Visit note: walking robot for a service company

The customer maintains servo-driven show and exhibition equipment and builds its own field gear. It wants a small two-legged walking robot, driven by servos, to train new technicians and to show to clients. They want one a year, and will assemble and repair it themselves.

What they need:

- It walks forward in steps of at least 40 mm, steps over a 10 mm cable, and turns without dragging its feet. The soles stay flat on the floor.
- Standing straight, it goes into a case bay 460 mm high and 190 mm wide.
- It weighs at most 1.9 kg, and they lift it by the torso.
- The joints use the standard-size 6 V hobby servos that they stock: case 40.5 × 20 × 37 mm, 45 mm from bottom to horn face, lugs 55 mm overall, disc horn with four M3 threads on a 14 mm circle. They have two strengths, 1.08 and 2.9 N m at stall, drawing 1.2 and 2.1 A.
- It runs on their 11.1 V, 1,000 mAh lithium packs, 72 × 17 × 35 mm, with protection board, balance lead and XT30 plug, for at least 10 minutes of walking. Packs are charged outside the robot and changed without tools.
- One switch stops all movement while the electronics stay awake, so that a trainee can look for the fault.
- Any servo can be replaced with hand tools.
- It is used indoors, on dry, level floors, at 10 to 35 °C.

They hope to spend no more than €900 on bought parts and outside work. Their own hours don't count. They have a bench, a drill press and hand tools, and no preference for how or where the pieces are made.

**Design reasoning**

**What one foot has to carry**

1. **Load case.** Walking means standing on one leg, so I size for 1.9 kg, or 18.6 N, on one foot. The servos are sold by stall torque. I let them hold a third of it: 0.36 N m for the standard one and 0.97 N m for the strong one. A stalled servo is the worst case for the frame.

2. **Six axes in each leg.** Pitch at hip, knee and ankle makes the step. Roll at hip and ankle moves the weight sideways and keeps the sole flat. Five axes would walk, but could turn only by dragging a foot, so each hip also gets a yaw axis.

3. **Short links.** The thigh is 82 mm and the shin 80 mm between axes. The standing knee has most to hold as the other foot lifts: the hip is at 64°, the knee at 100° and the torso leans 9°, so the shin leans 45°. About 0.2 kg of ankle and foot rests on the floor. With the weight over the ankle, the knee holds 16.7 N × 80 mm × sin 45° = 0.94 N m. A 100 mm shin would ask for 1.18 N m, more than the strong servo holds.

| Axis | Needed at 1.9 kg | Servo holds |
|---|---|---|
| Hip yaw | 18.6 N × 0.6 friction × 27 mm mean sole radius = 0.30 N m | 0.36 |
| Hip pitch | 18.6 N × 30 mm = 0.56 N m | 0.97 |
| Hip roll | torso upright: 18.6 N × 60 mm = 1.1 N m | 0.97 |
| Knee | 0.94 N m | 0.97 |
| Ankle pitch, ankle roll | 18.6 N × 18 mm = 0.33 N m | 0.36 |

The servo's gears are included in these figures. At hip pitch, 30 mm is about how far the standing ankle gets ahead of the hip, just before the other foot lands; at the ankle, 18 mm is how far the gait may let the weight stray. A standard servo couldn't hold the hip pitch, so it gets a strong one, like hip roll and knee. The other six are standard, which saves money. Knees and ankles keep only 0.03 N m for starting and stopping, and whether that is enough is to be tested. If the weight strays those 18 mm backward, the knee needs 16.7 N × 75 mm = 1.25 N m, more than it holds. Before release the gait must bend the standing knee less, and the hip sums must take in the stray. Hip roll fails with an upright torso, so the gait sways the torso 5 to 7° over the standing foot. I estimate 0.85 N m then, still to be tested. Speed is no problem: the knee's 33° in half a second is 66°/s, and the strong servo turns at 240°/s unloaded.

**Three hip axes in 190 mm**

4. **Yaw servos inside the torso.** They stand upside down in the floor. Hung below it, they would raise the torso and battery by 38.5 mm, to 449 mm overall. The boards need the height of the back panel, so the torso couldn't shrink to make up for it. Only 11 mm would be left for padding in the case, and the robot would tip more easily.

5. **Roll servo upright.** It hangs in a U-shaped cradle with its 20 mm side across the robot. Laid with its 40.5 mm side across, it would add 20.5 mm a side and bring the width from 170 to about 211 mm.

6. **Pitch servo clamped without lugs.** Standing upright, its lugs would reach 7 mm past each end of the case, into the hip bracket and the strap. They are sawn off, the lower one to a 1 mm stub, and two M3 rods clamp the case between bracket and strap. Acetal saddles fill the humps of both and locate the servo.

**No horn takes side loads alone**

7. **A bearing opposite every horn.** A horn alone would put the leg's side moment into the servo's small output bearings. Each link therefore also runs on an M3 pivot with a turned sleeve and a 5 × 8 × 2.5 flanged bearing. The nut (at the ankle roll, a screw) clamps only the sleeve. The bearing floats 0.3 mm (0.6 at hip pitch), so the horn alone sets the link's place along the axis.

8. **Thick strip where the leg twists.** The hip bracket, upper knee bracket and shin bar are 3 mm 5052-H32. With a hip roll servo stalled I estimate 120 MPa in the hip bracket, and about 170 MPa in the other two in a deep crouch, against a yield of 193. Screw holes and repeated loading have still to be worked out. Other strips are 1.5 or 2 mm, and the battery tray is 1 mm.

**Flat plates for torso, legs and feet**

9. **Phenolic laminate for the broad faces.** Plates are 2 mm and soles 2.5 mm. In aluminium the front panel alone would weigh 94 g instead of 49 g (138 × 126 × 2 mm). Printed plates, at about 2 GPa against 7, would need 3 mm for the same stiffness and make thigh and shin 2 mm wider. For one robot, routed sheet also needs no tooling.

10. **Foot of 58 × 82 mm.** With the weight 18 mm off its middle line, 11 mm of sole remains outside it.

**Power, stop and leads**

11. **One 6 V rail.** All servos stalled draw 6 × 1.2 + 6 × 2.1 = 19.8 A, so I buy a 20 A step-down regulator. With 0.2 A to spare, its cooling at 35 °C needs a calculation. The stop switch cuts only the servo rail. The logic is fed from ahead of it.

12. **Pack behind a door.** The pack lies in a foam-lined tray above the yaw servos and slides out to the right. A tongue and two thumb screws hold the door.

13. **Tied leads.** Ties hold the leads on the links that they pass, with slack for the joints between. Eight leads have latching couplings; those of hip yaw and hip roll run straight to the controller.

**Making one robot**

- Laminate plates: routed and drilled; 2 mm radii in inside corners.
- Aluminium strip: laser-cut and mostly bent; holes near bends and bearing seats are made afterwards in a drill jig.
- Floor rails, uprights and foot brackets: sawn from bar and angle, drilled and tapped.
- Saddles: routed acetal. Sleeves: turned stainless 303.
- Controller: a four-layer board with a fuse for each servo.
- Bought: servos, bearings, studs, clinch nuts, rods, screws, regulator, switches, fuse, plugs and foam.

**Assembly and service**

1. Centre the servos. Press bearings, studs and clinch nuts into their plates.
2. Build foot, ankle, shin, thigh and hip cradle into a leg.
3. Screw rails and yaw servos to the floor, and the hip brackets to the yaw horns.
4. Hang the right leg, then the left, and clamp the pitch servos.
5. Fit uprights and yaw plate.
6. Fit back plate, boards and plugs, tie the leads above the floor, and fit tray, side, lid and front.
7. Slide in the pack and shut the door. Latch the lead couplings, and tie the leads on the legs and the rear upright.

**Check against the brief**

- Height: met, 410 of 460 mm, over the switches.
- Width: met, 170 of 190 mm, over the hip pivots.
- Mass: to be tested. The pieces add up to about 1,670 g, 230 g under the limit.
- Step and cable: to be tested, once the knee's load is brought down. The gait steps 50 mm and lifts 20; I expect the free foot to sag about 4.
- Turning with flat soles: to be tested. Yaw runs from 15° in to 60° out.
- Lifting by the torso: to be tested.
- Stock servos and pack: met, drawn for cases of 40.5 × 20 × 37 mm, 45 mm to the horn face, and packs of 72 × 17 × 35 mm.
- Ten minutes: to be tested. 11.1 Wh at an estimated 30 W is 22 minutes before losses.
- Pack change without tools: met, with two thumb screws and an XT30 plug.
- Stop with the electronics awake: missed. The switch cuts all twelve servos and the logic stays on, but the legs then fold, so somebody must hold the robot, or it can drop and trap a hand. Before release, it needs a support that carries the torso when the servos lose power; the model doesn't have one yet. Still to be worked out are what bears the 18.6 N and the jerk of the fall, how it follows steps and turns without holding the robot up, and how short it keeps the drop.
- Servo change with hand tools: to be tested. Three servos a leg need their lugs sawn off, new leads are shortened and re-crimped, and cut ties are renewed.
- Own assembly: not shown. A way to press in studs and clinch nuts at their bench has to be found.
- Indoor use: to be tested at 35 °C. The joints are unsealed, which a dry floor allows.
- €900: not costed. Bought parts and outside work must be priced before release. Six standard servos, flat plates and the lack of tooling serve it.

Weak spots that stay open:

- The servos have no brakes, so the legs fold when the stop switch is used. The torso must be carried, by the support still to be drawn.
- Some combined joint angles make the thigh hit the pelvis parts. The controller must refuse them, which isn't in the model yet. With the servos off a hand can still push the thigh there, so the hip needs a stop.
- A stalled roll servo puts about 107 N on the small hip bearing, which must be checked against its static rating.

design.py (build123d, millimetres) builds the pieces and their assembly, and ends with product, the parts list, where each made piece names the folder of its shop programs. Its other words: bodies: what moves as one, the first standing still; joins: how the copies of a body hold; joints: a tree, each at 0 in the pose drawn; cables: drawn only; order: each copy with the way it comes from, and how far; show: about six seconds of the product at work; yearly: how many are made in a year; spec: the ratings, loads, sizes and flows of such a product; drives: what moves each axis; balances: it walks, flies, swims or balances. Part 1 of 3:

FILE: design.py
"""SERO One: a biped of laminate plates and aluminium strip, with six servos in each leg."""

import math
from collections import defaultdict

from build123d import *


# ---- Stock and holes
PLATE, SOLE = 2, 2.5  # paper laminate
LIGHT_STRIP, STRIP, HEAVY_STRIP = 1, 1.5, 2  # aluminium, bent at an inside radius of one thickness
BRACKET_T, BRACKET_BEND = 3, 4  # the hip bracket carries the leg's outer bearing; its thick strip needs this inside radius
BAR, ANGLE, ANGLE_T = 8, (40, 25), 3  # square aluminium bar, and angle
M2, M25, M3 = 2, 2.5, 3
M2_CLEAR, M25_CLEAR, M3_CLEAR = 2.4, 2.9, 3.4
M3_FIT = 3.1  # horn screws and clamp rods locate what they pass through
M2_SINK, M25_SINK, M3_SINK = 4.4, 5.6, 6.75
TAP_DRILL = {M2: 1.6, M25: 2.05, M3: 2.5}
NUT_H = 2.4
PAIR = 10  # between the two screws of a bracket's flange
CORNER, INSIDE_CORNER = 1, 2  # the router's cutter leaves inside corners round

# ---- Standard servo: z along the output from the case's bottom, x along the case
SERVO_L, SERVO_W, SERVO_H = 40.5, 20, 37
SERVO_NOSE = 10  # output to the near end
SERVO_TAIL = SERVO_L - SERVO_NOSE
SERVO_MID = SERVO_L / 2 - SERVO_NOSE
SERVO_SEAMS, SERVO_SHOULDER, SERVO_BOSS, SERVO_ROUND, SERVO_BEVEL = (4.5, 22.5), 35, 39, 2, 1.8
LUG_Z, LUG_T, LUG_L, LUG_PITCH, LUG_HOLE = 28, 2.5, 55, 49, 4.2
LUG_STUB = 1  # what the saw leaves of the ankle servos' lugs, and of the hip pitch servo's lower one
LUG_X = (SERVO_MID - LUG_PITCH / 2, SERVO_MID + LUG_PITCH / 2)
LUG_HOLES = [(x, y) for x in LUG_X for y in (-PAIR / 2, PAIR / 2)]
EYELET_D, EYELET_FLANGE, EYELET_T = 4.1, 7, 0.5  # centres a screw in a lug and takes its clamping force
CASE_INSET, CASE_BORE, CASE_PILOT, CASE_PILOT_END, CASE_SCREW = 3, 2.2, 1.6, 32, 32  # thread-forming screws close the case
CASE_HOLES = [(x, y * (SERVO_W / 2 - CASE_INSET)) for x in (CASE_INSET - SERVO_NOSE, SERVO_TAIL - CASE_INSET) for y in (-1, 1)]
GROMMET_L, GROMMET_Z = 2, 4.5
SPLINE, SPLINE_TOP = 5.9, 43  # 25 teeth
HORN_D, HORN_T, HORN_Z, HORN_CIRCLE = 20, 2.5, SPLINE_TOP + 2, 14  # standard 25T aluminium disc horn, 4 x M3
HORN_SQUARE = HORN_CIRCLE / math.sqrt(2)
HORN_HOLES = [(x * HORN_SQUARE / 2, y * HORN_SQUARE / 2) for x in (-1, 1) for y in (-1, 1)]
HORN_EYE = 5  # a driver reaches the horn's centre screw
HORN_SINK = 6.3  # DIN 74 A, for DIN 7991 M3

# ---- Pivot opposite each horn: a flush-head stud in the carrier, a sleeve as journal, a flanged bearing MF85 in the link, washer, locknut.
# The nut clamps the sleeve alone: the bearing floats on it, and the horn locates the link along the axis.
CLINCH_H, CLINCH_SHANK, CLINCH_HOLE = 1.5, 0.9, 4.2
BEARING_D, BEARING_BORE, BEARING_W, FLANGE_D, FLANGE_T, RING_D = 8, 5, 2.5, 9.2, 0.6, 6
SEAT, LEAD_IN = 7.99, 0.3  # reamed N7, 0.01 tight on the outer ring, whose flange lies between the link and the washer
WASHER_D, WASHER_T = 12, 1
PIVOT_GAP, PIVOT_FLOAT = 0.5, 0.3  # from the carrier to the link, and from the flange to the washer
LINK_FACE = PIVOT_GAP + PLATE  # from the sleeve's seat to the link's outer face
HIP_ROOM = 1  # the hip pitch pivot's gap is so much wider, for the thigh's front plate to pass inside the hip bracket
HIP_FACE, HIP_FLOAT = PIVOT_GAP + HIP_ROOM + BRACKET_T, 0.6  # its float takes the servo's end play and the bracket's give
SLEEVE_D, SLEEVE_L, SLEEVE_CHAMFER = BEARING_BORE - 0.02, LINK_FACE + FLANGE_T + PIVOT_FLOAT, 0.3
SLEEVES = {"Pivot sleeve": SLEEVE_L, "Hip sleeve": HIP_FACE + FLANGE_T + HIP_FLOAT}
PIVOTS = {"Short pivot": 12, "Hip pivot": 15, "Long pivot": 18}
STUD_EDGE = 5.6  # an M3 flush-head stud needs solid sheet so far round its centre
FORK = HORN_Z + HEAVY_STRIP + PIVOT_GAP  # inside width of thigh and shin
SERVO_BACK = HORN_Z - FORK / 2  # from a fork's middle to the servo's bottom

# ---- Skeleton: origin between the hips, x to the robot's left, y to the rear
YAW_X, PITCH_BACK, CRADLE_PLAY = 23, 20.5, 0.3
CRADLE_HALF = SERVO_W / 2 + CRADLE_PLAY + HEAVY_STRIP
ROLL_OUT = HORN_Z - PITCH_BACK + CRADLE_HALF  # yaw axis to hip roll axis
ROLL_BACK = 17  # hip pitch axis to the roll servo's bottom
KNEE_IN, KNEE_Y = 9.5, SERVO_BACK - ROLL_BACK
THIGH, SHIN, ANKLE, ANKLE_IN = 82, 80, 62, 3
FOOT_Z = SERVO_W / 2 + ANGLE_T + SOLE  # ankle roll axis to the floor

# ---- Pelvis
HIP_STRIP, HUMP, HUMP_CREST, HUMP_FOOT, HUMP_END = 16, 2, 8.5, 14.5, 20.5
EAR_W, ROD_Y, ROD_EDGE, ROD_L = 11, 13, 4, 55
SADDLE_LIP, SADDLE_PLAY, HEAD_NOTCH = 3, 0.1, 6.2  # a black saddle fills each hump, and its lips locate the pitch servo
SADDLE_L = 2 * (LUG_Z - PITCH_BACK - SADDLE_PLAY)  # the lower one ends at the lug's stub, which stops the servo inward
END_LIP_X, END_LIP, LIP_RELIEF = SERVO_SHOULDER - PITCH_BACK + SADDLE_PLAY, 3.5, 4  # the upper one hooks over the case's shoulder, and stops it outward
HIP_LEG_X, HIP_LEG_END = ROLL_OUT + CRADLE_HALF + PIVOT_GAP + HIP_ROOM, 11
# On one leg the bracket's bearing takes 32 N: it rises 0.2 and swings out 0.25. A stalled roll servo puts 107 N on it: 120 MPa, of the 193 that 5052-H32 bears
BRACKET_FOOT = 16.5  # the thick strip needs a wider die: its hump's outer slope is longer, and the inner one runs to the end
BRACKET_TAPER = (10, 44)  # between these its top narrows from the ears' width to the strip's
HUMP_SLOPE = math.degrees(math.atan2(HUMP, HUMP_FOOT - HUMP_CREST))
LEAD_NOTCH_W = 7  # for the pitch servo's lead, halfway up the hump
CREST_TOP, CREST_BOTTOM = SERVO_TAIL + HUMP + BRACKET_T, -SERVO_NOSE - HUMP - HEAVY_STRIP
YAW_PLATE_Z = CREST_BOTTOM - NUT_H - PIVOT_GAP  # a nut above the sleeve lets the clamp rods pass over the plate
YAW_BOSS, YAW_ARM = 16, 10
CRADLE_AXIS, CRADLE_TIP, CRADLE_HEEL, CRADLE_ROUND = HEAVY_STRIP + ROLL_BACK, HORN_D / 2, 12, 4
KEY_HOLE, PUNCH_EYE = HORN_CIRCLE - 2 * STUD_EDGE, 6  # for the horn screws' 2 mm hexagon key, and for the punch that sets the stud
CRADLE_LEG = [(SERVO_TAIL, CRADLE_HEEL), (SERVO_NOSE, CRADLE_AXIS + CRADLE_TIP), (-SERVO_NOSE, CRADLE_AXIS + CRADLE_TIP)]

# ---- Thigh, shin, ankle, foot
THIGH_TOP, THIGH_OUTER, THIGH_NECK, THIGH_INNER, THIGH_STEP = 13, 11, 10, 29, (26, 29)
THIGH_ROUND = (5, 8)  # the top's inner and outer corner; rolled right in, the outer one passes the hip bracket at 1.3
REAR_STEP = (36, 41)  # the rear plate's shoulder passes under the yaw plate when the leg is turned out and swung back
KNEE_STRIP, KNEE_HOLE_EDGE, KNEE_FLANGE, KNEE_SCREW = 10, 4, 26, 9.5
KNEE_BRACKETS = {"Knee bracket": STRIP, "Upper knee bracket": BRACKET_T}  # the upper one takes most of the thigh's twist
KNEE_WEB = LUG_Z - SERVO_BACK - KNEE_IN  # the brackets' outer face, from the roll axis
THIGH_END = THIGH - LUG_X[0] + KNEE_STRIP - KNEE_HOLE_EDGE
THIGH_HOLES = [(KNEE_WEB - KNEE_SCREW - k * PAIR, x - THIGH) for x in LUG_X for k in (0, 1)]
SHIN_W, SHIN_END, SHIN_CLIP, SHIN_ROUND = 36, 20, 12, 10
SHIN_BAR_Z, SHIN_BAR_W, SHIN_BAR_FLANGE, SHIN_BAR_SCREW = 44.5, 9, 23, 9.5
SHIN_BAR_T = BRACKET_T  # the bar alone ties the shin's plates against twist
SHIN_HOLES = [(SHIN_BAR_SCREW + k * PAIR - SHIN_W / 2, -SHIN_BAR_Z) for k in (0, 1)]
SPARE_HOLE, SPARE_Z = 2.4, 32  # a pair of small holes in the inner shin
ANKLE_STRAP_W, FORK_W, FORK_END, FORK_ROUND = 18, 20, HORN_D / 2, 8
FORK_REAR = SERVO_BACK + ANGLE_T + CLINCH_H + LINK_FACE - STRIP
FORK_TOP = SERVO_TAIL + HEAVY_STRIP  # below the ankle pitch axis
FORK_DROP = ANKLE - FORK_TOP
CARRIER_ROD = HEAVY_STRIP + SERVO_BACK - ANKLE_IN  # from the ankle carrier's outer face to the clamp rods
CARRIER_FLANGE = CARRIER_ROD + ANKLE_STRAP_W / 2
FOOT_W, FOOT_L, FOOT_Y, FOOT_SCREWS = 58, 82, 3.5, (24, 18)
FOOT_HOLES = [(SERVO_MID + x * FOOT_SCREWS[0] / 2, y * FOOT_SCREWS[1] / 2) for x in (-1, 1) for y in (-1, 1)]
ANGLE_MID, ANGLE_EYE = SERVO_BACK + ANGLE_T - FOOT_Y, 22  # a hole amid its screws lightens the foot bracket's base, between servo and foot
ANGLE_HOLES = [(ANGLE_MID + y, x - SERVO_MID) for x, y in FOOT_HOLES]

# ---- Torso
TORSO_W, TORSO_H, TORSO_Z = 138, 126, 42
TORSO_D = 56  # between front and back
SHOULDER_X, SHOULDER_Z, NECK_Z, RAIL_SCREW_X = 57.5, 142, 156.5, 47
TORSO_STRIP, TORSO_FLANGE, TORSO_SCREW, TORSO_WEB_PAIR = 20, 14, 7, 30
SIDE_X, LID_Z = SHOULDER_X + TORSO_SCREW, NECK_Z + TORSO_SCREW
RAIL_Y, RAIL_Z = (TORSO_D - BAR) / 2, TORSO_Z + PLATE + BAR / 2
FLOOR_SCREW_X, END_THREAD, END_DRILL = 53, 7, 8
UPRIGHT_L, UPRIGHT_THREAD, UPRIGHT_DRILL = TORSO_Z - YAW_PLATE_Z, 11, 13
TORSO_HOLES = [(s * x, z) for s in (-1, 1) for x, z in ((PAIR / 2, NECK_Z), (SHOULDER_X, SHOULDER_Z + PAIR / 2), (SHOULDER_X, SHOULDER_Z - PAIR / 2), (RAIL_SCREW_X, RAIL_Z))]
SIDE_HOLES = [(s * y, z) for s in (-1, 1) for y, z in ((TORSO_WEB_PAIR / 2, SHOULDER_Z), (RAIL_Y, RAIL_Z))]
DOOR_HOLES = [(y, z) for y, z in SIDE_HOLES if z == SHOULDER_Z]
YAW_SERVO_Z = CREST_TOP + HORN_Z
SPACER_D, SPACER_H = 5, 4  # under the boards
SERVO_SPACER_D, SERVO_SPACER_H = 8, YAW_SERVO_Z - LUG_Z - LUG_T - TORSO_Z - PLATE
WINDOW_PLAY = 0.3
SLOT_Y, SLOT_W, MID_SLOT_L, SIDE_SLOT_X, SIDE_SLOT_L = 16, 5, 16, 56, 12  # lead slots in the floor

# ---- Electrics in the torso
# The pack lies in a tray above the yaw servos, with foam on all six faces, and slides out through the door in the right side.
# A pack 1 thicker that has swollen by a tenth squeezes the two broad pads to half their thickness.
BATTERY_L, BATTERY_T, BATTERY_H = 72, 17, 35
FOAM, FOAM_FITTED, TAPE_W, PAD_INSET = 3, 2, 7, 2
CUSHION, CUSHION_FITTED, SEAT_W = 8, 6, 12  # thick foam on the front plate, and under the pack, which it keeps off the shelf's screw heads
POST_L, POST_THREAD, POST_X = 30, 6, (-40, -26, -12)  # three hexagon spacers on the front rail carry the tray
TRAY_BELOW, TRAY_ABOVE = (BATTERY_H / 2 + foam + LIGHT_STRIP for foam in (CUSHION_FITTED, FOAM_FITTED))  # from the pack's middle
TRAY_LIP, TRAY_PLAY, TRAY_X = 17, 0.3, (-46, 8)  # shelf and top lip leave the pack's outer end free to grip
BATTERY_X, BATTERY_Y, BATTERY_Z = FOAM_FITTED + BATTERY_L / 2 - SIDE_X, CUSHION_FITTED + (BATTERY_T - TORSO_D) / 2, RAIL_Z + BAR / 2 + POST_L + TRAY_BELOW
TRAY_BACK, TRAY_END = BATTERY_Y + BATTERY_T / 2 + FOAM_FITTED + LIGHT_STRIP, BATTERY_X + BATTERY_L / 2 + FOAM_FITTED + LIGHT_STRIP  # outer faces
SHELF = TRAY_BACK + TORSO_D / 2 - TRAY_PLAY
DOOR_PLAY, DOOR_SLOT, TONGUE_Y, TONGUE_W, TONGUE_H, TONGUE_SLOT_L = 0.15, 4, -8, 14, 3, 23
THUMB_D, THUMB_H, THUMB_L = 12, 2.5, 6  # DIN 653 M3; the head stays behind the front plate's edge
BATTERY_LINK, BALANCE_AT, BALANCE_PLUG, BALANCE_PITCH = (-57, 5, 116), (-50, -16, 129.5), (12.3, 4.1, 7.5), 2.5  # JST XH, just inside the door
FUSE_BODY, FUSE_CAP = (22, 11, 10), (15, 8, 10)
FUSE_AT = (-36, TRAY_BACK + FUSE_BODY[1] / 2, 110)  # glued behind the tray, its cap toward the door
SWITCH_X, SWITCH_D, SWITCH_HOLE, SWITCH_BODY = 24, 20, 20.2, 17  # round rockers in the lid, where no fall reaches them
TERMINAL_L, TERMINAL_PITCH = 7, 8
CORE, WIRE = 1.2, 2.2  # a core of a servo lead, and the supply's wire
LEAD_PITCH, LEAD_W, TIE_W, TIE_T, TIE_HEAD, TIE_HOLE = 1.3, 3 * CORE, 2.5, 1.1, 4.5, 3  # cable ties grip the leads on each link, and above the floor
TIES = {  # what each is drawn tight round
    "Bundle tie": (8 * LEAD_PITCH, LEAD_W), "Lead tie": (LEAD_PITCH, LEAD_W), "Upright tie": (8 * LEAD_PITCH, BAR + LEAD_W),
    "Thigh tie": (2 * LEAD_W, PLATE + 2 * CORE), "Shin tie": (2 * LEAD_W, PLATE + CORE), "Rod tie": (LEAD_W, M3 + CORE),
}
UPRIGHT_TIE_Z, THIGH_TIE_X, THIGH_TIE_Z, SHIN_TIE_Z, ROD_TIE_Z = 4, -4, (-89, -53), -53, -8  # three couplings lie between the thigh's ties
PCB, BOARD_L, BOARD_W, BOARD_Z, BOARD_INSET, BOARD_HOLE = 1.6, 110, 42, 109, 4, 3.2
BOARD_HOLES = [(x * (BOARD_L / 2 - BOARD_INSET), y * (BOARD_W / 2 - BOARD_INSET)) for x in (-1, 1) for y in (-1, 1)]
BOARD_Y = TORSO_D / 2 - SPACER_H
PIN_PITCH, PIN, PIN_HOLE, SOCKET_PITCH, SOCKET_Y, SOCKET_H = 2.54, 0.64, 1, 5, -9, 6
SOCKET_X = [s * (k + 0.5) * SOCKET_PITCH for s in (1, -1) for k in range(6)]
PLUG, COUPLING_L, COUPLING_WALL, COUPLING_BARB = (2.6, 7.9, 14), 18, 0.7, 0.6
PIN_TOP, PIN_TAIL, PLUG_PLAY, CONTACT_GRIP = 7.5, 3, 0.1, 0.03  # a plug is held by its contacts on the pins
INLET_AT, STOP_AT, SENSE_AT = (40, -9), (40, 9), (38, -17)
PORT_AT, PORT_WINDOW = (-35, 17), (16, 9)  # the serial socket is on the board's underside, and so are the start button and two lamps
BUTTON_AT, BUTTON_HOLE, LAMPS_AT, LAMP_HOLE = (-37, -10), 12, ((-41, 5), (-33, 5)), 3.4
XT30, XT30_PITCH, XT30_HOLE, XT30_PIN, XT30_CONTACT, XT30_PLUG = (10.2, 5.2, 8), 5, 2.7, 2, 2.9, 7  # AMASS XT30U
REGULATOR, REGULATOR_AT, REGULATOR_INSET = (43, 32), (39, 70.5), 3
REGULATOR_HOLES = [(x * (REGULATOR[0] / 2 - REGULATOR_INSET), y * (REGULATOR[1] / 2 - REGULATOR_INSET)) for x in (-1, 1) for y in (-1, 1)]
REGULATOR_PADS = [(x * 6.5, 12) for x in (-1.5, -0.5, 0.5, 1.5)]  # in +, in -, out +, out -
SENSE_PADS = [(x, 7.5) for x, _ in REGULATOR_PADS[:2]]  # second holes of in + and in -
VENT_X, VENT_PITCH, VENT_L, VENT_W = 50, 8, 20, 4  # behind the regulator and in the lid

LEAN = 9
POSE = {1: (52, 52, -12.5, 69.5), -1: (-5.5, 65, 13, 90.5)}
RANGES = {"hip yaw": (-15, 60), "hip pitch": (-30, 90), "hip roll": (-20, 35), "knee": (-10, 120), "ankle pitch": (-45, 60), "ankle roll": (-30, 30)}

BASE = (Align.CENTER, Align.CENTER, Align.MIN)
TOP = (Align.CENTER, Align.CENTER, Align.MAX)


# ================================================================ Sketches
def strip_profile(points, t, plane=Plane.XZ, inside=None):
    """The edge of a strip, bent along the corners of its middle line."""
    with BuildSketch(plane) as edge:
        with BuildLine():
            FilletPolyline(points, radius=(inside or t) + t / 2)
        trace(line_width=t)
    return edge.sketch


def channel_profile(left, right, height, t, inside=None):
    """A U, with its web on z = 0 and its outer faces at x = left and right."""
    return strip_profile([(left + t / 2, height), (left + t / 2, t / 2), (right - t / 2, t / 2), (right - t / 2, height)], t, inside=inside)


def strap_line():
    mid = HEAVY_STRIP / 2
    return [(-HUMP_END, mid), (-HUMP_FOOT, mid), (-HUMP_CREST, mid + HUMP), (HUMP_CREST, mid + HUMP), (HUMP_FOOT, mid), (HUMP_END, mid)]


def bracket_line():
    mid = BRACKET_T / 2
    return [(-HUMP_END, mid), (-HUMP_CREST, mid + HUMP), (HUMP_CREST, mid + HUMP), (BRACKET_FOOT, mid), (HIP_LEG_X + mid, mid), (HIP_LEG_X + mid, -SERVO_TAIL - HIP_LEG_END)]


def ears_outline(plane=Plane.XY.offset(HUMP)):
    """They reach past the servo to the two clamp rods."""
    with BuildSketch(plane) as ears:
        RectangleRounded(EAR_W, 2 * (ROD_Y + ROD_EDGE), ROD_EDGE)
        with Locations((0, -ROD_Y), (0, ROD_Y)):
            Circle(M3_FIT / 2, mode=Mode.SUBTRACT)
    return ears.sketch


def bracket_plan(start, taper, end):
    """The hip bracket from above: as wide as the ears where it bends most, and a plain strip at both ends."""
    ear, strip = ROD_Y + ROD_EDGE, HIP_STRIP / 2
    side = [(start, strip), (-EAR_W / 2, strip), (-EAR_W / 2, ear), (taper[0], ear), (taper[1], strip), (end, strip)]
    with BuildSketch() as plan:
        Polygon(*[(x, -y) for x, y in side], *side[::-1], align=None)
        fillet(plan.vertices().filter_by(lambda v: abs(v.Y) > ROD_Y), ROD_EDGE)
    return plan.sketch


def torso_outline():
    with BuildSketch() as outline:
        with Locations((0, TORSO_Z + TORSO_H / 2)):
            RectangleRounded(TORSO_W, TORSO_H, CORNER)
        with Locations(*TORSO_HOLES):
            Circle(M3_CLEAR / 2, mode=Mode.SUBTRACT)
    return outline.sketch


def thigh_outline(step):
    """x outward and y up from the hip roll axis; the neck clears the pelvis."""
    with BuildSketch() as outline:
        Polygon((THIGH_OUTER, THIGH_TOP), (-THIGH_NECK, THIGH_TOP), (-THIGH_NECK, -step[0]), (-THIGH_INNER, -step[1]), (-THIGH_INNER, -THIGH_END), (THIGH_OUTER, -THIGH_END), align=None)
        fillet(outline.vertices().sort_by(Axis.Y)[2:4], INSIDE_CORNER)
        for corner, radius in zip((0, -1), THIGH_ROUND):
            fillet(outline.vertices().group_by(Axis.Y)[-1].sort_by(Axis.X)[corner], radius)
        fillet(outline.vertices().group_by(Axis.Y)[0], CORNER)
        with Locations(*THIGH_HOLES):
            Circle(M3_CLEAR / 2, mode=Mode.SUBTRACT)
    return outline.sketch


def shin_outline():
    """x to the rear and y up from the knee axis."""
    with BuildSketch() as outline:
        with Locations((0, -SHIN / 2)):
            Rectangle(SHIN_W, SHIN + 2 * SHIN_END)
        chamfer(outline.vertices().group_by(Axis.Y)[-1].sort_by(Axis.X)[-1], SHIN_CLIP)
        fillet(outline.vertices().filter_by(lambda v: v.Y > 0), INSIDE_CORNER)
        fillet(outline.vertices().group_by(Axis.Y)[0], SHIN_ROUND)
        with Locations(*SHIN_HOLES):
            Circle(M3_CLEAR / 2, mode=Mode.SUBTRACT)
    return outline.sketch


def seat_edges(builder):
    return builder.edges().filter_by(GeomType.CIRCLE).filter_by(lambda edge: abs(2 * edge.radius - SEAT) < 0.001)


def blind_thread(plane, d, thread, drilled):
    """Half section of a tapped hole that goes down from the plane, with the drill's point."""
    core = TAP_DRILL[d] / 2
    with BuildSketch(plane * Plane.XZ.location) as section:
        Polygon((0, 0), (0, -drilled - 0.6 * core), (core, -drilled), (core, -thread), (d / 2, -thread), (d / 2, 0), align=None)
    return section.sketch


# ================================================================ Laminate plates
def make_torso_front():
    with BuildPart() as plate:
        extrude(torso_outline(), PLATE)
    return plate.part


def make_torso_back():
    with BuildPart() as plate:
        extrude(torso_outline(), PLATE)
        with Locations((0, BOARD_Z)):
            with Locations(*BOARD_HOLES):
                Hole(M3_CLEAR / 2)
            with Locations(BUTTON_AT):
                Hole(BUTTON_HOLE / 2)
            with Locations(*LAMPS_AT):
                Hole(LAMP_HOLE / 2)
        with Locations(REGULATOR_AT), Locations(*REGULATOR_HOLES):
            Hole(M3_CLEAR / 2)
        with BuildSketch():
            with Locations(REGULATOR_AT), GridLocations(VENT_PITCH, 0, 4, 1):
                SlotOverall(VENT_L, VENT_W, rotation=90)
            with Locations((0, BOARD_Z)), Locations(PORT_AT):
                RectangleRounded(*PORT_WINDOW, INSIDE_CORNER)
        extrude(amount=PLATE, mode=Mode.SUBTRACT)
    return plate.part


def make_torso_side():
    with BuildPart() as plate:
        with BuildSketch():
            with Locations((0, (TORSO_Z + LID_Z) / 2)):
                Rectangle(TORSO_D - WINDOW_PLAY, LID_Z - TORSO_Z)
        extrude(amount=PLATE)
        with Locations(*SIDE_HOLES):
            Hole(M3_CLEAR / 2)
    return plate.part


def make_battery_door():
    """The right side, x to the rear. Its tongue drops into the floor, and two thumb screws shut it."""
    width, low, high = TORSO_D - WINDOW_PLAY, TORSO_Z + PLATE + DOOR_PLAY, LID_Z - WINDOW_PLAY
    with BuildPart() as door:
        with BuildSketch() as outline:
            with Locations((0, (low + high) / 2)):
                Rectangle(width, high - low)
            with Locations((TONGUE_Y, low)):
                Rectangle(TONGUE_W, 2 * TONGUE_H)
            fillet(outline.vertices().group_by(Axis.Y)[1].sort_by(Axis.X)[1:3], INSIDE_CORNER)
        extrude(amount=PLATE)
        with Locations(*DOOR_HOLES):
            Hole(M3_CLEAR / 2)
    return door.part


def make_torso_lid():
    with BuildPart() as plate:
        with BuildSketch():
            Rectangle(2 * (SIDE_X + PLATE), TORSO_D - WINDOW_PLAY)
            with Locations((-VENT_X, 0), (VENT_X, 0)), GridLocations(VENT_PITCH, 0, 3, 1):
                SlotOverall(VENT_L, VENT_W, rotation=90, mode=Mode.SUBTRACT)
        extrude(amount=PLATE)
        with GridLocations(0, TORSO_WEB_PAIR, 1, 2):
            Hole(M3_CLEAR / 2)
        with GridLocations(2 * SWITCH_X, 0, 2, 1):
            Hole(SWITCH_HOLE / 2)
    return plate.part


def make_torso_floor():
    window = (SERVO_L + 2 * WINDOW_PLAY, SERVO_W + 2 * WINDOW_PLAY)
    with BuildPart() as plate:
        with BuildSketch():
            with Locations((-TORSO_W / 2, 0)):
                Rectangle(TORSO_W / 2 + SIDE_X - WINDOW_PLAY / 2, TORSO_D - WINDOW_PLAY, align=(Align.MIN, Align.CENTER))
            with Locations((DOOR_SLOT / 2 - SIDE_X - PLATE - DOOR_PLAY, TONGUE_Y)):
                SlotOverall(TONGUE_SLOT_L, DOOR_SLOT, rotation=90, mode=Mode.SUBTRACT)
            with GridLocations(2 * (YAW_X + SERVO_MID), 0, 2, 1):
                RectangleRounded(*window, INSIDE_CORNER, mode=Mode.SUBTRACT)
            with Locations((0, SLOT_Y)):
                SlotOverall(MID_SLOT_L, SLOT_W, mode=Mode.SUBTRACT)
                with GridLocations(2 * SIDE_SLOT_X, 0, 2, 1):
                    SlotOverall(SIDE_SLOT_L, SLOT_W, mode=Mode.SUBTRACT)
        extrude(amount=PLATE)
        with Locations(*[(s * (YAW_X + x), y) for s in (-1, 1) for x, y in LUG_HOLES]):
            Hole(M3_CLEAR / 2)
        with GridLocations(FLOOR_SCREW_X, 2 * RAIL_Y, 3, 2):
            Hole(M3_CLEAR / 2)
    return plate.part


def make_thigh_front():
    with BuildPart() as plate:
        extrude(thigh_outline(THIGH_STEP), PLATE)
        Hole(SEAT / 2)
        chamfer(seat_edges(plate), LEAD_IN)
    return plate.part


def make_thigh_rear():
    with BuildPart() as plate:
        extrude(thigh_outline(REAR_STEP), PLATE)
        Hole(HORN_EYE / 2)
        with Locations(*HORN_HOLES):
            Hole(M3_FIT / 2)
        with Locations(*[(THIGH_TIE_X, z) for z in THIGH_TIE_Z]), GridLocations(2 * LEAD_W + TIE_T, 0, 2, 1):
            Hole(TIE_HOLE / 2)
    return plate.part


def make_inner_shin():
    with BuildPart() as plate:
        extrude(shin_outline(), PLATE)
        with Locations((0, 0), (0, -SHIN)):
            Hole(SEAT / 2)
        with Locations((0, -SPARE_Z)), GridLocations(PAIR, 0, 2, 1):
            Hole(SPARE_HOLE / 2)
        with Locations((SHIN_W / 2 - 2 * LEAD_W - TIE_T / 2, SHIN_TIE_Z)):  # the tie goes round the rear edge, below the thigh's sweep
            Hole(TIE_HOLE / 2)
        chamfer(seat_edges(plate), LEAD_IN)
    return plate.part


def make_outer_shin():
    with BuildPart() as plate:
        extrude(shin_outline(), PLATE)
        with Locations((0, 0), (0, -SHIN)):
            Hole(HORN_EYE / 2)
            with Locations(*HORN_HOLES):
                Hole(M3_FIT / 2)
    return plate.part


def make_foot():
    """Sole up; turned half round, it is the other foot."""
    with BuildPart() as plate:
        with BuildSketch():
            RectangleRounded(FOOT_W, FOOT_L, CORNER)
        extrude(amount=SOLE)
        with Locations((0, 0, SOLE)), Locations(*FOOT_HOLES):
            CounterSinkHole(M25_CLEAR / 2, M25_SINK / 2, counter_sink_angle=90)
    return plate.part


# ================================================================ Acetal
def make_servo_saddle():
    """Lips up. It lies in the pelvis strap's hump, on the two clamp rods, and holds the hip pitch servo's lower end; the lug's stub bears on its outer face."""
    with BuildPart() as saddle:
        with BuildSketch():
            RectangleRounded(SADDLE_L, 2 * (ROD_Y + ROD_EDGE), ROD_EDGE)
        extrude(amount=HUMP + SADDLE_LIP)
        with Locations((0, 0, HUMP)):
            Box(SADDLE_L, SERVO_W + 2 * SADDLE_PLAY, SADDLE_LIP, align=BASE, mode=Mode.SUBTRACT)
        chamfer(saddle.edges().filter_by(Axis.X).group_by(Axis.Z)[-1].sort_by(Axis.Y)[1:3], LEAD_IN)
        with GridLocations(0, 2 * ROD_Y, 1, 2):
            Hole(M3_FIT / 2)
    return saddle.part


def stop_saddle_outline():
    """The notches take the yaw horn's screw heads."""
    with BuildSketch() as outline:
        with Locations((-SADDLE_L / 2, 0)):
            RectangleRounded(SADDLE_L / 2 + END_LIP_X + END_LIP, 2 * (ROD_Y + ROD_EDGE), ROD_EDGE, align=(Align.MIN, Align.CENTER))
        with GridLocations(SADDLE_L, HORN_SQUARE, 2, 2):
            SlotCenterToCenter(SADDLE_L - HORN_SQUARE, HEAD_NOTCH, mode=Mode.SUBTRACT)
    return outline.sketch


def make_stop_saddle():
    """Lips up, x outward. It lies in the hip bracket's hump; its lips run on past the hump and join across the servo's shoulder."""
    channel = SERVO_W + 2 * SADDLE_PLAY
    with BuildPart() as saddle:
        extrude(stop_saddle_outline(), HUMP + SADDLE_LIP)
        with BuildSketch(Plane.XY.offset(HUMP)):
            with Locations((END_LIP_X, 0)):
                Rectangle(END_LIP_X + SADDLE_L, channel, align=(Align.MAX, Align.CENTER))
            with Locations((END_LIP_X - LIP_RELIEF / 2, 0)):  # the cutter runs out sideways, so that the case's corners seat
                SlotCenterToCenter(channel, LIP_RELIEF, rotation=90)
        extrude(amount=SADDLE_LIP, mode=Mode.SUBTRACT)
        chamfer(saddle.edges().filter_by(Axis.X).group_by(Axis.Z)[-1].sort_by(Axis.Y)[1:3], LEAD_IN)
        with Locations((SADDLE_L / 2, 0)):
            Box(END_LIP_X, 2 * (ROD_Y + ROD_EDGE), HUMP + SADDLE_PLAY, align=(Align.MIN, Align.CENTER, Align.MIN), mode=Mode.SUBTRACT)
        with GridLocations(0, 2 * ROD_Y, 1, 2):
            Hole(M3_FIT / 2)
    return saddle.part


# ================================================================ Aluminium strip
def make_hip_bracket():
    """On the yaw horn: it lies on the pitch servo, and its leg holds the hip pitch bearing."""
    outer = HIP_LEG_X + BRACKET_T
    with BuildPart() as bracket:
        extrude(strip_profile(bracket_line(), BRACKET_T, inside=BRACKET_BEND), ROD_Y + ROD_EDGE, both=True)
        extrude(bracket_plan(-HUMP_END - BRACKET_T, BRACKET_TAPER, outer), SERVO_TAIL + HIP_LEG_END, both=True, mode=Mode.INTERSECT)
        fillet(bracket.edges().filter_by(Axis.X).group_by(Axis.Z)[0], ROD_EDGE)
        with Locations((0, 0, HUMP + BRACKET_T)):
            Hole(HORN_EYE / 2)
            with Locations(*HORN_HOLES, (0, -ROD_Y), (0, ROD_Y)):
                Hole(M3_FIT / 2)
        with Locations(Plane((outer, 0, -SERVO_TAIL), z_dir=(1, 0, 0))):
            Hole(SEAT / 2, BRACKET_T)
        chamfer(seat_edges(bracket).sort_by(Axis.X)[-1], LEAD_IN)
    return bracket.part


def make_pelvis_strap():
    """Under the pitch servo, hump down; it carries the lower yaw pivot."""
    with BuildPart() as strap:
        extrude(strip_profile(strap_line(), HEAVY_STRIP), HIP_STRIP / 2, both=True)
        extrude(ears_outline(), HEAVY_STRIP)
        with Locations((0, 0, HUMP + HEAVY_STRIP)):
            Hole(M3 / 2)
        with Locations(Pos(-(HUMP_CREST + HUMP_FOOT) / 2, 0, (HUMP + HEAVY_STRIP) / 2) * Rot(0, -HUMP_SLOPE, 0)):
            Box(HUMP_END, LEAD_NOTCH_W, 4 * HUMP, align=(Align.MAX, Align.CENTER, Align.CENTER), mode=Mode.SUBTRACT)
    return strap.part


def make_left_hip_cradle():
    """Round the roll servo's bottom, y along the servo. The leg at -x goes on the pitch horn: its screws go in from inside the U, and a key reaches them through the other leg."""
    with BuildPart() as cradle:
        extrude(Pos(0, SERVO_MID) * channel_profile(-CRADLE_HALF, CRADLE_HALF, CRADLE_AXIS + CRADLE_TIP, HEAVY_STRIP), SERVO_L / 2, both=True)
        with BuildSketch(Plane.YZ) as leg:
            Polygon((-SERVO_NOSE, 0), (SERVO_TAIL, 0), *CRADLE_LEG, align=None)
            fillet(leg.vertices().group_by(Axis.Y)[-1], CRADLE_ROUND)
        extrude(amount=CRADLE_HALF, both=True, mode=Mode.INTERSECT)
        Hole(M3 / 2)
        with Locations(Plane.YX), Locations(*CASE_HOLES):
            CounterSinkHole(M2_CLEAR / 2, M2_SINK / 2, HEAVY_STRIP, 90)
        with Locations(Plane.YZ.offset(HEAVY_STRIP - CRADLE_HALF) * Pos(0, CRADLE_AXIS)):
            Hole(PUNCH_EYE / 2, HEAVY_STRIP)
            with Locations(*HORN_HOLES):
                CounterSinkHole(M3_FIT / 2, HORN_SINK / 2, HEAVY_STRIP, 90)
        with Locations(Plane.YZ.offset(CRADLE_HALF) * Pos(0, CRADLE_AXIS)):
            Hole(M3 / 2, HEAVY_STRIP)
            with Locations(*HORN_HOLES):
                Hole(KEY_HOLE / 2, HEAVY_STRIP)
    return cradle.part


def make_right_hip_cradle():
    with BuildPart() as cradle:
        add(make_left_hip_cradle())
        mirror(about=Plane.YZ, mode=Mode.REPLACE)
    return cradle.part


def make_knee_channel(t, inside=None):
    """Takes one lug of the knee servo, and ties the thigh's two plates."""
    with BuildPart() as bracket:
        extrude(Pos(0, KNEE_STRIP / 2 - KNEE_HOLE_EDGE) * channel_profile(-FORK / 2, FORK / 2, KNEE_FLANGE, t, inside), KNEE_STRIP / 2, both=True)
        with GridLocations(PAIR, 0, 2, 1):
            Hole(M3_CLEAR / 2)
        with Locations(Plane.YZ), Locations((0, KNEE_SCREW), (0, KNEE_SCREW + PAIR)):
            Hole(M3_CLEAR / 2)
    return bracket.part


def make_knee_bracket():
    return make_knee_channel(KNEE_BRACKETS["Knee bracket"])


def make_upper_knee_bracket():
    return make_knee_channel(KNEE_BRACKETS["Upper knee bracket"], BRACKET_BEND)


def make_shin_bar():
    with BuildPart() as bar:
        extrude(channel_profile(-FORK / 2, FORK / 2, SHIN_BAR_FLANGE, SHIN_BAR_T, BRACKET_BEND), SHIN_BAR_W / 2, both=True)
        with Locations(Plane.YZ), Locations((0, SHIN_BAR_SCREW), (0, SHIN_BAR_SCREW + PAIR)):
            Hole(M3_CLEAR / 2)
    return bar.part


def make_pivot_carrier():
    with BuildPart() as carrier:
        with BuildSketch():
            with Locations((SERVO_MID, 0)):
                RectangleRounded(SERVO_L, SERVO_W, INSIDE_CORNER)
        extrude(amount=HEAVY_STRIP)
        Hole(M3 / 2)
        with Locations(Rot(180, 0, 0)), Locations(*CASE_HOLES):
            CounterSinkHole(M2_CLEAR / 2, M2_SINK / 2, HEAVY_STRIP, 90)
    return carrier.part


def make_ankle_carrier():
    """Screwed to the ankle pitch servo's bottom. Its flange runs under the servo, and the clamp rods dowel the fork to it."""
    mid, flange = HEAVY_STRIP / 2, SERVO_TAIL + HEAVY_STRIP / 2
    with BuildPart() as carrier:
        extrude(strip_profile([(-SERVO_NOSE, mid), (flange, mid), (flange, CARRIER_FLANGE)], HEAVY_STRIP), SERVO_W / 2, both=True)
        fillet(carrier.edges().filter_by(Axis.Z).group_by(Axis.X)[0], INSIDE_CORNER)
        extrude(ears_outline(Plane((SERVO_TAIL, 0, CARRIER_ROD), (0, 0, 1), (1, 0, 0))), HEAVY_STRIP)
        Hole(M3 / 2, HEAVY_STRIP)
        with Locations(Rot(180, 0, 0)), Locations(*CASE_HOLES):
            CounterSinkHole(M2_CLEAR / 2, M2_SINK / 2, 2 * HEAVY_STRIP, 90)
    return carrier.part


def make_ankle_strap():
    with BuildPart() as strap:
        with BuildSketch():
            RectangleRounded(ANKLE_STRAP_W, 2 * (ROD_Y + ROD_EDGE), CORNER)
        extrude(amount=STRIP)
        with GridLocations(0, 2 * ROD_Y, 1, 2):
            Hole(M3_CLEAR / 2)
    return strap.part


def make_ankle_fork():
    """Legs up; the one at -x goes on the roll horn, the other holds the bearing."""
    with BuildPart() as fork:
        extrude(channel_profile(-FORK / 2 - STRIP, FORK_REAR + STRIP, FORK_DROP + FORK_END, STRIP), FORK_W / 2, both=True)
        fillet(fork.edges().filter_by(Axis.X).group_by(Axis.Z)[-1], FORK_ROUND)
        with GridLocations(2 * ROD_Y, 0, 2, 1):
            Hole(M3_FIT / 2)
        with Locations(Plane((-FORK / 2 - STRIP, 0, FORK_DROP), (0, 1, 0), (-1, 0, 0))):
            Hole(HORN_EYE / 2, STRIP)
            with Locations(*HORN_HOLES):
                Hole(M3_FIT / 2, STRIP)
        with Locations(Plane((FORK_REAR + STRIP, 0, FORK_DROP), z_dir=(1, 0, 0))):
            Hole(SEAT / 2, STRIP)
        chamfer(seat_edges(fork).sort_by(Axis.X)[-1], LEAD_IN)
    return fork.part


def make_yaw_plate():
    """Hangs from the uprights and holds both lower yaw bearings; underside up."""
    with BuildPart() as plate:
        with BuildSketch() as cross:
            Rectangle(2 * YAW_X, YAW_ARM)
            Rectangle(BAR, TORSO_D)
            with GridLocations(2 * YAW_X, 0, 2, 1):
                Circle(YAW_BOSS / 2)
            fillet(cross.vertices().filter_by(lambda v: abs(abs(v.Y) - YAW_ARM / 2) < 0.01), INSIDE_CORNER)
        extrude(amount=HEAVY_STRIP)
        with GridLocations(2 * YAW_X, 0, 2, 1):
            Hole(SEAT / 2)
        chamfer(seat_edges(plate).group_by(Axis.Z)[-1], LEAD_IN)
        with Locations((0, -RAIL_Y, HEAVY_STRIP), (0, RAIL_Y, HEAVY_STRIP)):
            CounterSinkHole(M25_CLEAR / 2, M25_SINK / 2, counter_sink_angle=90)
    return plate.part


def make_torso_bracket():
    with BuildPart() as bracket:
        extrude(channel_profile(-TORSO_D / 2, TORSO_D / 2, TORSO_FLANGE, STRIP), TORSO_STRIP / 2, both=True)
        with GridLocations(TORSO_WEB_PAIR, 0, 2, 1):
            Hole(CLINCH_HOLE / 2)
        with Locations(Plane.YZ * Pos(0, TORSO_SCREW)), GridLocations(PAIR, 0, 2, 1):
            Hole(CLINCH_HOLE / 2)
    return bracket.part


def make_battery_tray():
    """On its back, y up the torso from the pack's middle: a shelf, a top lip and an end stop. It is open toward the door and the front plate."""
    t = LIGHT_STRIP
    low, high, end = t / 2 - TRAY_BELOW, TRAY_ABOVE - t / 2, TRAY_END - t / 2
    with BuildPart() as tray:
        extrude(strip_profile([(low, SHELF), (low, t / 2), (high, t / 2), (high, TRAY_LIP)], t, Plane.YZ.offset(TRAY_X[0])), TRAY_X[1] - TRAY_X[0], dir=(1, 0, 0))
        extrude(strip_profile([(BATTERY_X - BATTERY_L / 2, t / 2), (end, t / 2), (end, TRAY_LIP)], t), BATTERY_H / 2, both=True)
        fillet(tray.edges().filter_by(Axis.Z).group_by(Axis.X)[0], INSIDE_CORNER)
        fillet(tray.edges().filter_by(lambda edge: edge.length < 2 * t and edge.center().Z > TRAY_LIP - t), INSIDE_CORNER)
        with Locations(*[Plane((x, -TRAY_BELOW, TRAY_BACK + RAIL_Y), z_dir=(0, -1, 0)) for x in POST_X]):
            Hole(M3_CLEAR / 2, t)
    return tray.part


# ================================================================ Aluminium bar
def make_floor_rail():
    with BuildPart() as rail:
        Box(2 * SIDE_X, BAR, BAR)
        with Locations(*[(x, 0) for x in (-FLOOR_SCREW_X, *POST_X, FLOOR_SCREW_X)]):
            Hole(M3 / 2)
        with Locations(Plane.XZ), GridLocations(2 * RAIL_SCREW_X, 0, 2, 1):
            Hole(M3 / 2)
        with Locations((0, 0, BAR / 2)):
            CounterSinkHole(M3_CLEAR / 2, M3_SINK / 2, counter_sink_angle=90)
        revolve(blind_thread(Plane((SIDE_X, 0, 0), z_dir=(1, 0, 0)), M3, END_THREAD, END_DRILL), Axis.X, mode=Mode.SUBTRACT)
    return rail.part


def make_upright():
    with BuildPart() as upright:
        Box(BAR, BAR, UPRIGHT_L, align=BASE)
        revolve(blind_thread(Plane.XY.offset(UPRIGHT_L), M3, UPRIGHT_THREAD, UPRIGHT_DRILL), Axis.Z, mode=Mode.SUBTRACT)
        revolve(blind_thread(Plane.YX, M25, END_THREAD, END_DRILL), Axis.Z, mode=Mode.SUBTRACT)
    return upright.part


def make_foot_bracket():
    """A length of angle: the roll servo lies on its base and is screwed to its upstand. It has a pivot hole for either foot."""
    with BuildPart() as bracket:
        with BuildSketch(Plane.XZ):
            Rectangle(ANGLE[0], ANGLE_T, align=Align.MIN)
            Rectangle(ANGLE_T, ANGLE[1], align=Align.MIN)
        extrude(amount=SERVO_L / 2, both=True)
        with Locations(*ANGLE_HOLES):
            Hole(M25 / 2)
        with Locations((ANGLE_MID, 0)):
            Hole(ANGLE_EYE / 2)
        with Locations(Plane((0, 0, ANGLE_T + SERVO_W / 2), (0, 1, 0), (-1, 0, 0))):
            with GridLocations(2 * SERVO_MID, 0, 2, 1):
                Hole(CLINCH_HOLE / 2)
            with Locations(*[(x - SERVO_MID, y) for x, y in CASE_HOLES]):
                CounterSinkHole(M2_CLEAR / 2, M2_SINK / 2, ANGLE_T, 90)
    return bracket.part


# ================================================================ Turned
def make_sleeve(length):
    with BuildPart() as sleeve:
        Cylinder(SLEEVE_D / 2, length, align=BASE)
        chamfer(sleeve.edges().filter_by(GeomType.CIRCLE), SLEEVE_CHAMFER)
        Hole(M3_FIT / 2)
    return sleeve.part


def make_pivot_sleeve():
    return make_sleeve(SLEEVES["Pivot sleeve"])


def make_hip_sleeve():
    return make_sleeve(SLEEVES["Hip sleeve"])


# ================================================================ Circuit board
def make_controller():
    with BuildPart() as board:
        with BuildSketch():
            RectangleRounded(BOARD_L, BOARD_W, INSIDE_CORNER)
        extrude(amount=PCB)
        with Locations(*BOARD_HOLES):
            Hole(BOARD_HOLE / 2)
        with Locations(*[(x, SOCKET_Y) for x in SOCKET_X]), GridLocations(0, PIN_PITCH, 1, 3):
            Hole(PIN_HOLE / 2)
        with Locations(SENSE_AT), GridLocations(PIN_PITCH, 0, 2, 1):
            Hole(PIN_HOLE / 2)
        with Locations(INLET_AT, STOP_AT), GridLocations(XT30_PITCH, 0, 2, 1):
            Hole(XT30_HOLE / 2)
    return board.part


# ================================================================ Bought parts
def make_servo_case(own_screws, stubs=None):
    """Bottom cover, body and gear cover; with stubs (nose, tail), its lugs are sawn off. Where a carrier is fitted, longer screws of the same kind replace the case's own."""
    lugs = stubs is None
    nose, tail = stubs or [(LUG_L - SERVO_L) / 2] * 2
    with BuildPart() as case:
        with BuildSketch():
            with Locations((SERVO_MID, 0)):
                RectangleRounded(SERVO_L, SERVO_W, SERVO_ROUND)
        extrude(amount=SERVO_SHOULDER)
        chamfer(case.edges().group_by(Axis.Z)[0], SERVO_BEVEL)
        with BuildSketch(*[Plane.XY.offset(z) for z in SERVO_SEAMS]):
            with Locations((SERVO_MID, 0)):
                Rectangle(SERVO_L + 1, SERVO_W + 1)
                RectangleRounded(SERVO_L - 0.5, SERVO_W - 0.5, SERVO_ROUND - 0.25, mode=Mode.SUBTRACT)
        extrude(amount=0.4, mode=Mode.SUBTRACT)
        with BuildSketch(Plane.XY.offset(SERVO_SHOULDER)):
            with Locations((SERVO_MID - 1.5, 0)):
                RectangleRounded(SERVO_L - 5, SERVO_W - 2, 2)
        extrude(amount=SERVO_H - SERVO_SHOULDER)
        with Locations((SERVO_MID + 6.5, 0, SERVO_H)):
            Box(14, SERVO_W - 6, 0.3, align=TOP, mode=Mode.SUBTRACT)
        with Locations((0, 0, SERVO_H)):
            Cylinder(5.5, SERVO_BOSS - SERVO_H, align=BASE)
        with Locations((-SERVO_NOSE, 0, GROMMET_Z)):
            Box(2 * GROMMET_L, 6, 4.4)
        with BuildSketch(Plane.XY.offset(LUG_Z)):
            with Locations((SERVO_MID + (tail - nose) / 2, 0)):
                RectangleRounded(nose + SERVO_L + tail, SERVO_W - 1.5, 2 if lugs else 0.2)
            if lugs:
                with Locations(*LUG_HOLES):
                    Circle(LUG_HOLE / 2, mode=Mode.SUBTRACT)
                with Locations((SERVO_MID, 0)), GridLocations(LUG_L, PAIR, 2, 2):
                    Rectangle(LUG_L - LUG_PITCH, 2.4, mode=Mode.SUBTRACT)
        extrude(amount=LUG_T)
        if lugs:
            with BuildSketch(Plane.XZ):
                with Locations((SERVO_MID, LUG_Z + LUG_T)):
                    Trapezoid(LUG_L - 1, 2, 17, align=(Align.CENTER, Align.MIN))
            extrude(amount=0.6, both=True)
        with Locations((0, 0, SERVO_BOSS)):
            Hole(SPLINE / 2 + 0.05, SERVO_BOSS - LUG_Z)
        with Locations(Plane.YX), Locations(*[(y, x) for x, y in CASE_HOLES]):
            if own_screws:
                Hole(1.7, 0.6)
                Box(1.8, 0.4, 1.4, align=TOP, mode=Mode.SUBTRACT)
                Box(0.4, 1.8, 1.4, align=TOP, mode=Mode.SUBTRACT)
            else:
                CounterBoreHole(CASE_PILOT / 2, CASE_BORE / 2, SERVO_SEAMS[1], CASE_PILOT_END)
    return case.part

def make_servo_output():
    """Splined shaft, disc horn and centre screw."""
    with BuildPart() as output:
        with BuildSketch(Plane.XZ):
            hub, disc = SERVO_BOSS + 0.4, HORN_Z - HORN_T
            Polygon((0, LUG_Z + 0.1), (SPLINE / 2, LUG_Z + 0.1), (SPLINE / 2, hub), (4.5, hub), (4.5, disc), (HORN_D / 2, disc), (HORN_D / 2, HORN_Z - 0.3), (HORN_D / 2 - 0.3, HORN_Z), (3.2, HORN_Z), (3.2, SPLINE_TOP), (0, SPLINE_TOP), align=None)
        revolve(axis=Axis.Z)
        with Locations((0, 0, SPLINE_TOP)):
            Cone(2.8, 2.2, 1.7, align=BASE)
        with BuildSketch(Plane.XY.offset(HORN_Z)):
            RegularPolygon(1, 6, major_radius=False)
        extrude(amount=-1.6, mode=Mode.SUBTRACT)
        with Locations((0, 0, HORN_Z)), Locations(*HORN_HOLES):
            Hole(M3 / 2, HORN_T)
    return output.part


def make_pan_screw(length):
    head_d, head_h = 5.6, 2.4
    with BuildPart() as screw:
        Cylinder(head_d / 2, head_h, align=BASE)
        fillet(screw.edges().sort_by(Axis.Z)[-1], 0.55 * head_h)
        with Locations((0, 0, head_h)):
            Box(0.5 * head_d, 0.12 * head_d, 0.6 * head_h, align=TOP, mode=Mode.SUBTRACT)
            Box(0.12 * head_d, 0.5 * head_d, 0.6 * head_h, align=TOP, mode=Mode.SUBTRACT)
        Cylinder(M3 / 2, length, align=TOP)
    return screw.part


def make_button_screw(length):
    with BuildPart() as screw:
        with BuildSketch(Plane.XZ):
            with BuildLine():
                Polyline((1.15, 1.65), (0, 1.65), (0, -length), (M3 / 2, -length), (M3 / 2, 0), (2.85, 0), (2.85, 0.25))
                RadiusArc((2.85, 0.25), (1.15, 1.65), -3.4)
            make_face()
        revolve(axis=Axis.Z)
        with BuildSketch(Plane.XY.offset(1.65)):
            RegularPolygon(1, 6, major_radius=False)
        extrude(amount=-1.1, mode=Mode.SUBTRACT)
    return screw.part


def make_cross_sunk_screw(d, length, head_d, sink):
    with BuildPart() as screw:
        Cone(d / 2, sink / 2, (sink - d) / 2, align=TOP)
        Cylinder(head_d / 2, length, align=TOP, mode=Mode.INTERSECT)
        Cylinder(d / 2, length, align=TOP)
        Box(0.5 * head_d, 0.12 * head_d, 0.4 * d, align=TOP, mode=Mode.SUBTRACT)
        Box(0.12 * head_d, 0.5 * head_d, 0.4 * d, align=TOP, mode=Mode.SUBTRACT)
    return screw.part


def make_thumb_screw():
    with BuildPart() as screw:
        Cylinder(THUMB_D / 2, THUMB_H, align=BASE)
        with PolarLocations(THUMB_D / 2, 24):
            Box(0.6, 0.6, THUMB_H, rotation=(0, 0, 45), align=BASE, mode=Mode.SUBTRACT)
        Cylinder(M3 / 2, THUMB_L, align=TOP)
    return screw.part


def make_sunk_screw(d, length):
    with BuildPart() as screw:
        Cone(d / 2, 1.12 * d, 0.62 * d, align=TOP)
        Cylinder(d / 2, length, align=TOP)
        with BuildSketch():
            RegularPolygon(d / 3, 6, major_radius=False)
        extrude(amount=-0.4 * d, mode=Mode.SUBTRACT)
    return screw.part


def make_cradle_screw(length):
    """DIN 7991 M3: its head is 6 across, and takes a 2 mm key."""
    with BuildPart() as screw:
        Cone(M3 / 2, HORN_SINK / 2, (HORN_SINK - M3) / 2, align=TOP)
        Cylinder(3, length, align=TOP, mode=Mode.INTERSECT)
        Cylinder(M3 / 2, length, align=TOP)
        with BuildSketch():
            RegularPolygon(1, 6, major_radius=False)
        extrude(amount=-1.2, mode=Mode.SUBTRACT)
    return screw.part


def make_tray_post():
    with BuildPart() as post:
        with BuildSketch():
            RegularPolygon(2.75, 6, major_radius=False)
        extrude(amount=POST_L)
        Cylinder(M3 / 2, POST_THREAD, align=TOP)
        with Locations((0, 0, POST_L)):
            Hole(M3 / 2, END_THREAD)
    return post.part


def make_stud(length):
    """Its head is pressed flush into the sheet's far face, at z = 0."""
    with BuildPart() as stud:
        Cylinder(M3 / 2, length, align=BASE)
        chamfer(stud.edges().sort_by(Axis.Z)[-1], 0.35)
    return stud.part


def make_clamp_rod():
    with BuildPart() as rod:
        Cylinder(M3 / 2, ROD_L, align=TOP)
        chamfer(rod.edges().sort_by(Axis.Z)[0], 0.35)
    return rod.part


def make_nut(collar=0):
    with BuildPart() as nut:
        with BuildSketch():
            RegularPolygon(2.75, 6, major_radius=False)
        extrude(amount=NUT_H)
        if collar:
            with Locations((0, 0, NUT_H)):
                Cone(2.6, 2.2, collar, align=BASE)
        Hole(M3 / 2)
    return nut.part


def make_ring(outside, bore, height):
    with BuildPart() as ring:
        Cylinder(outside / 2, height, align=BASE)
        Hole(bore / 2)
    return ring.part


def make_eyelet():
    with BuildPart() as eyelet:
        Cylinder(EYELET_FLANGE / 2, EYELET_T, align=BASE)
        Cylinder(EYELET_D / 2, LUG_T, align=TOP)
        Hole(M3_FIT / 2)
    return eyelet.part


def make_clinch_nut():
    with BuildPart() as nut:
        Cylinder(3.15, CLINCH_H, align=BASE)
        Cylinder(CLINCH_HOLE / 2, CLINCH_SHANK, align=TOP)
        Hole(M3 / 2)
    return nut.part


def make_outer_ring():
    with BuildPart() as ring:
        Cylinder(BEARING_D / 2, BEARING_W, align=BASE)
        chamfer(ring.edges().sort_by(Axis.Z)[0], 0.15)
        with Locations((0, 0, BEARING_W)):
            Cylinder(FLANGE_D / 2, FLANGE_T, align=TOP)
        Hole(RING_D / 2 + 0.03)
    return ring.part


def make_battery():
    with BuildPart() as battery:
        Box(BATTERY_L, BATTERY_T, BATTERY_H)
        fillet(battery.edges(), 2)
    return battery.part


def make_foam_pad(length, width=TAPE_W, t=FOAM):
    """Stuck on at z = 0. Its ends are cut on the slant, so that the pack rides up on it."""
    with BuildPart() as pad:
        Box(length - 2 * PAD_INSET, width, t, align=TOP)
        chamfer(pad.edges().filter_by(Axis.Y).group_by(Axis.Z)[0], t / 2)
    return pad.part


def make_regulator():
    with BuildPart() as module:
        Box(*REGULATOR, PCB, align=BASE)
        with Locations((5, -3, PCB)):
            Box(13, 13, 6.5, align=BASE)
        with Locations((-8, -3, PCB)), GridLocations(0, 9, 1, 2):
            Cylinder(3.2, 7.5, align=BASE)
        with Locations(*REGULATOR_HOLES):
            Hole(BOARD_HOLE / 2)
        with Locations(*REGULATOR_PADS):
            Hole(1.25)
        with Locations(*SENSE_PADS):
            Hole(0.7)
    return module.part


def make_switch():
    """Round rocker; its bezel bears on the outside of the panel at z = 0, and two sprung wings catch behind it."""
    r = SWITCH_D / 2
    with BuildPart() as switch:
        Cylinder(r, SWITCH_BODY, align=TOP)
        with Locations((0, 0, -0.5)), GridLocations(SWITCH_D, 0, 2, 1):
            Box(5, SWITCH_D, 12, align=TOP, mode=Mode.SUBTRACT)
        with BuildSketch(Plane.XZ):
            Polygon((r - 1.1, -PLATE), (r + 0.6, -PLATE), (r - 0.3, -PLATE - 4), (r - 0.3, -13), (r - 1.1, -13), align=None)
            mirror(about=Plane.YZ)
        extrude(amount=2, both=True)
        Cylinder(r + 1.5, 2, align=BASE)
        with Locations(Rot(12, 0, 0)):
            Cylinder(r - 2, 3.5, align=BASE)
        with Locations((0, 0, -SWITCH_BODY)), GridLocations(TERMINAL_PITCH, 0, 2, 1):
            Box(0.8, 4.8, TERMINAL_L, align=TOP)
    return switch.part


def make_fuse_holder():
    """The wires leave its ends; the cap pulls off the blade fuse."""
    with BuildPart() as holder:
        Box(*FUSE_BODY)
        with Locations((0, 0, FUSE_BODY[2] / 2)):
            Box(*FUSE_CAP, align=BASE)
        fillet(holder.edges().filter_by(Axis.Z), 2)
    return holder.part


def make_balance_plug():
    with BuildPart() as plug:
        Box(*BALANCE_PLUG, align=BASE)
        with Locations((0, 0, BALANCE_PLUG[2])), GridLocations(BALANCE_PITCH, 0, 4, 1):
            Box(1, 1, 4, align=TOP, mode=Mode.SUBTRACT)
    return plug.part


def plug_width(poles):
    return PLUG[1] - (3 - poles) * PIN_PITCH


def make_header(poles):
    """Shrouded; the plug's rib finds the slot in its wall."""
    with BuildPart() as socket:
        Box(PLUG[0] + 1.6, plug_width(poles) + 1.6, SOCKET_H, align=BASE)
        with Locations((0, 0, 2)):
            Box(PLUG[0] + PLUG_PLAY, plug_width(poles) + PLUG_PLAY, SOCKET_H, align=BASE, mode=Mode.SUBTRACT)
            with Locations((PLUG[0] / 2, (poles - 1) * PIN_PITCH / 2)):
                Box(2, 1.2, SOCKET_H, align=BASE, mode=Mode.SUBTRACT)
        with GridLocations(0, PIN_PITCH, 1, poles):
            Box(PIN, PIN, SOCKET_H, align=BASE, mode=Mode.SUBTRACT)
    return socket.part


def make_header_pin():
    with BuildPart() as pin:
        Box(PIN, PIN, PIN_TOP, align=BASE)
        Box(PIN, PIN, PIN_TAIL, align=TOP)
    return pin.part


def make_header_plug(poles):
    with BuildPart() as plug:
        Box(PLUG[0], plug_width(poles), PLUG[2], align=BASE)
        with Locations((PLUG[0] / 2, (poles - 1) * PIN_PITCH / 2)):
            Box(1.4, 1, PLUG[2] - 3, align=BASE)
        with GridLocations(0, PIN_PITCH, 1, poles):
            Box(PIN - CONTACT_GRIP, PIN - CONTACT_GRIP, PIN_TOP, align=BASE, mode=Mode.SUBTRACT)
    return plug.part


def xt30_outline(inset=0):
    """One end is round and one square, so that it mates one way only."""
    with BuildSketch() as outline:
        Rectangle(XT30[0] - 2 * inset, XT30[1] - 2 * inset)
        fillet(outline.vertices().group_by(Axis.X)[-1], 2.4 - inset)
    return outline.sketch


def make_power_socket():
    with BuildPart() as socket:
        extrude(xt30_outline(), XT30[2])
        extrude(Pos(0, 0, 2) * xt30_outline(0.6), XT30[2], mode=Mode.SUBTRACT)
        with GridLocations(XT30_PITCH, 0, 2, 1):
            Hole(XT30_PIN / 2)
    return socket.part


def make_power_pin():
    with BuildPart() as pin:
        Cylinder(XT30_PIN / 2, PIN_TOP, align=BASE)
        Cylinder(XT30_HOLE / 2 - 0.1, PIN_TAIL, align=TOP)
    return pin.part


def make_power_plug():
    """Its shoulder, at z = 0, meets the socket's rim."""
    with BuildPart() as plug:
        extrude(xt30_outline(), XT30_PLUG)
        extrude(xt30_outline(0.6 + PLUG_PLAY / 2), 2.5 - XT30[2])
        with GridLocations(XT30_PITCH, 0, 2, 1):
            Cylinder((XT30_PIN - CONTACT_GRIP) / 2, XT30[2], align=TOP, mode=Mode.SUBTRACT)
    return plug.part


def make_stop_socket():
    """Of the other gender, so that the supply and the stop switch can't change places."""
    with BuildPart() as socket:
        extrude(xt30_outline(), 2)
        extrude(xt30_outline(0.6 + PLUG_PLAY / 2), PIN_TOP)
        with GridLocations(XT30_PITCH, 0, 2, 1):
            Hole(XT30_CONTACT / 2)
    return socket.part


def make_stop_contact():
    with BuildPart() as contact:
        Cylinder(XT30_CONTACT / 2, PIN_TOP, align=BASE)
        Cylinder(XT30_HOLE / 2 - 0.1, PIN_TAIL, align=TOP)
        with Locations((0, 0, PIN_TOP)):
            Hole((XT30_PIN - CONTACT_GRIP) / 2, PIN_TOP - 2)
    return contact.part
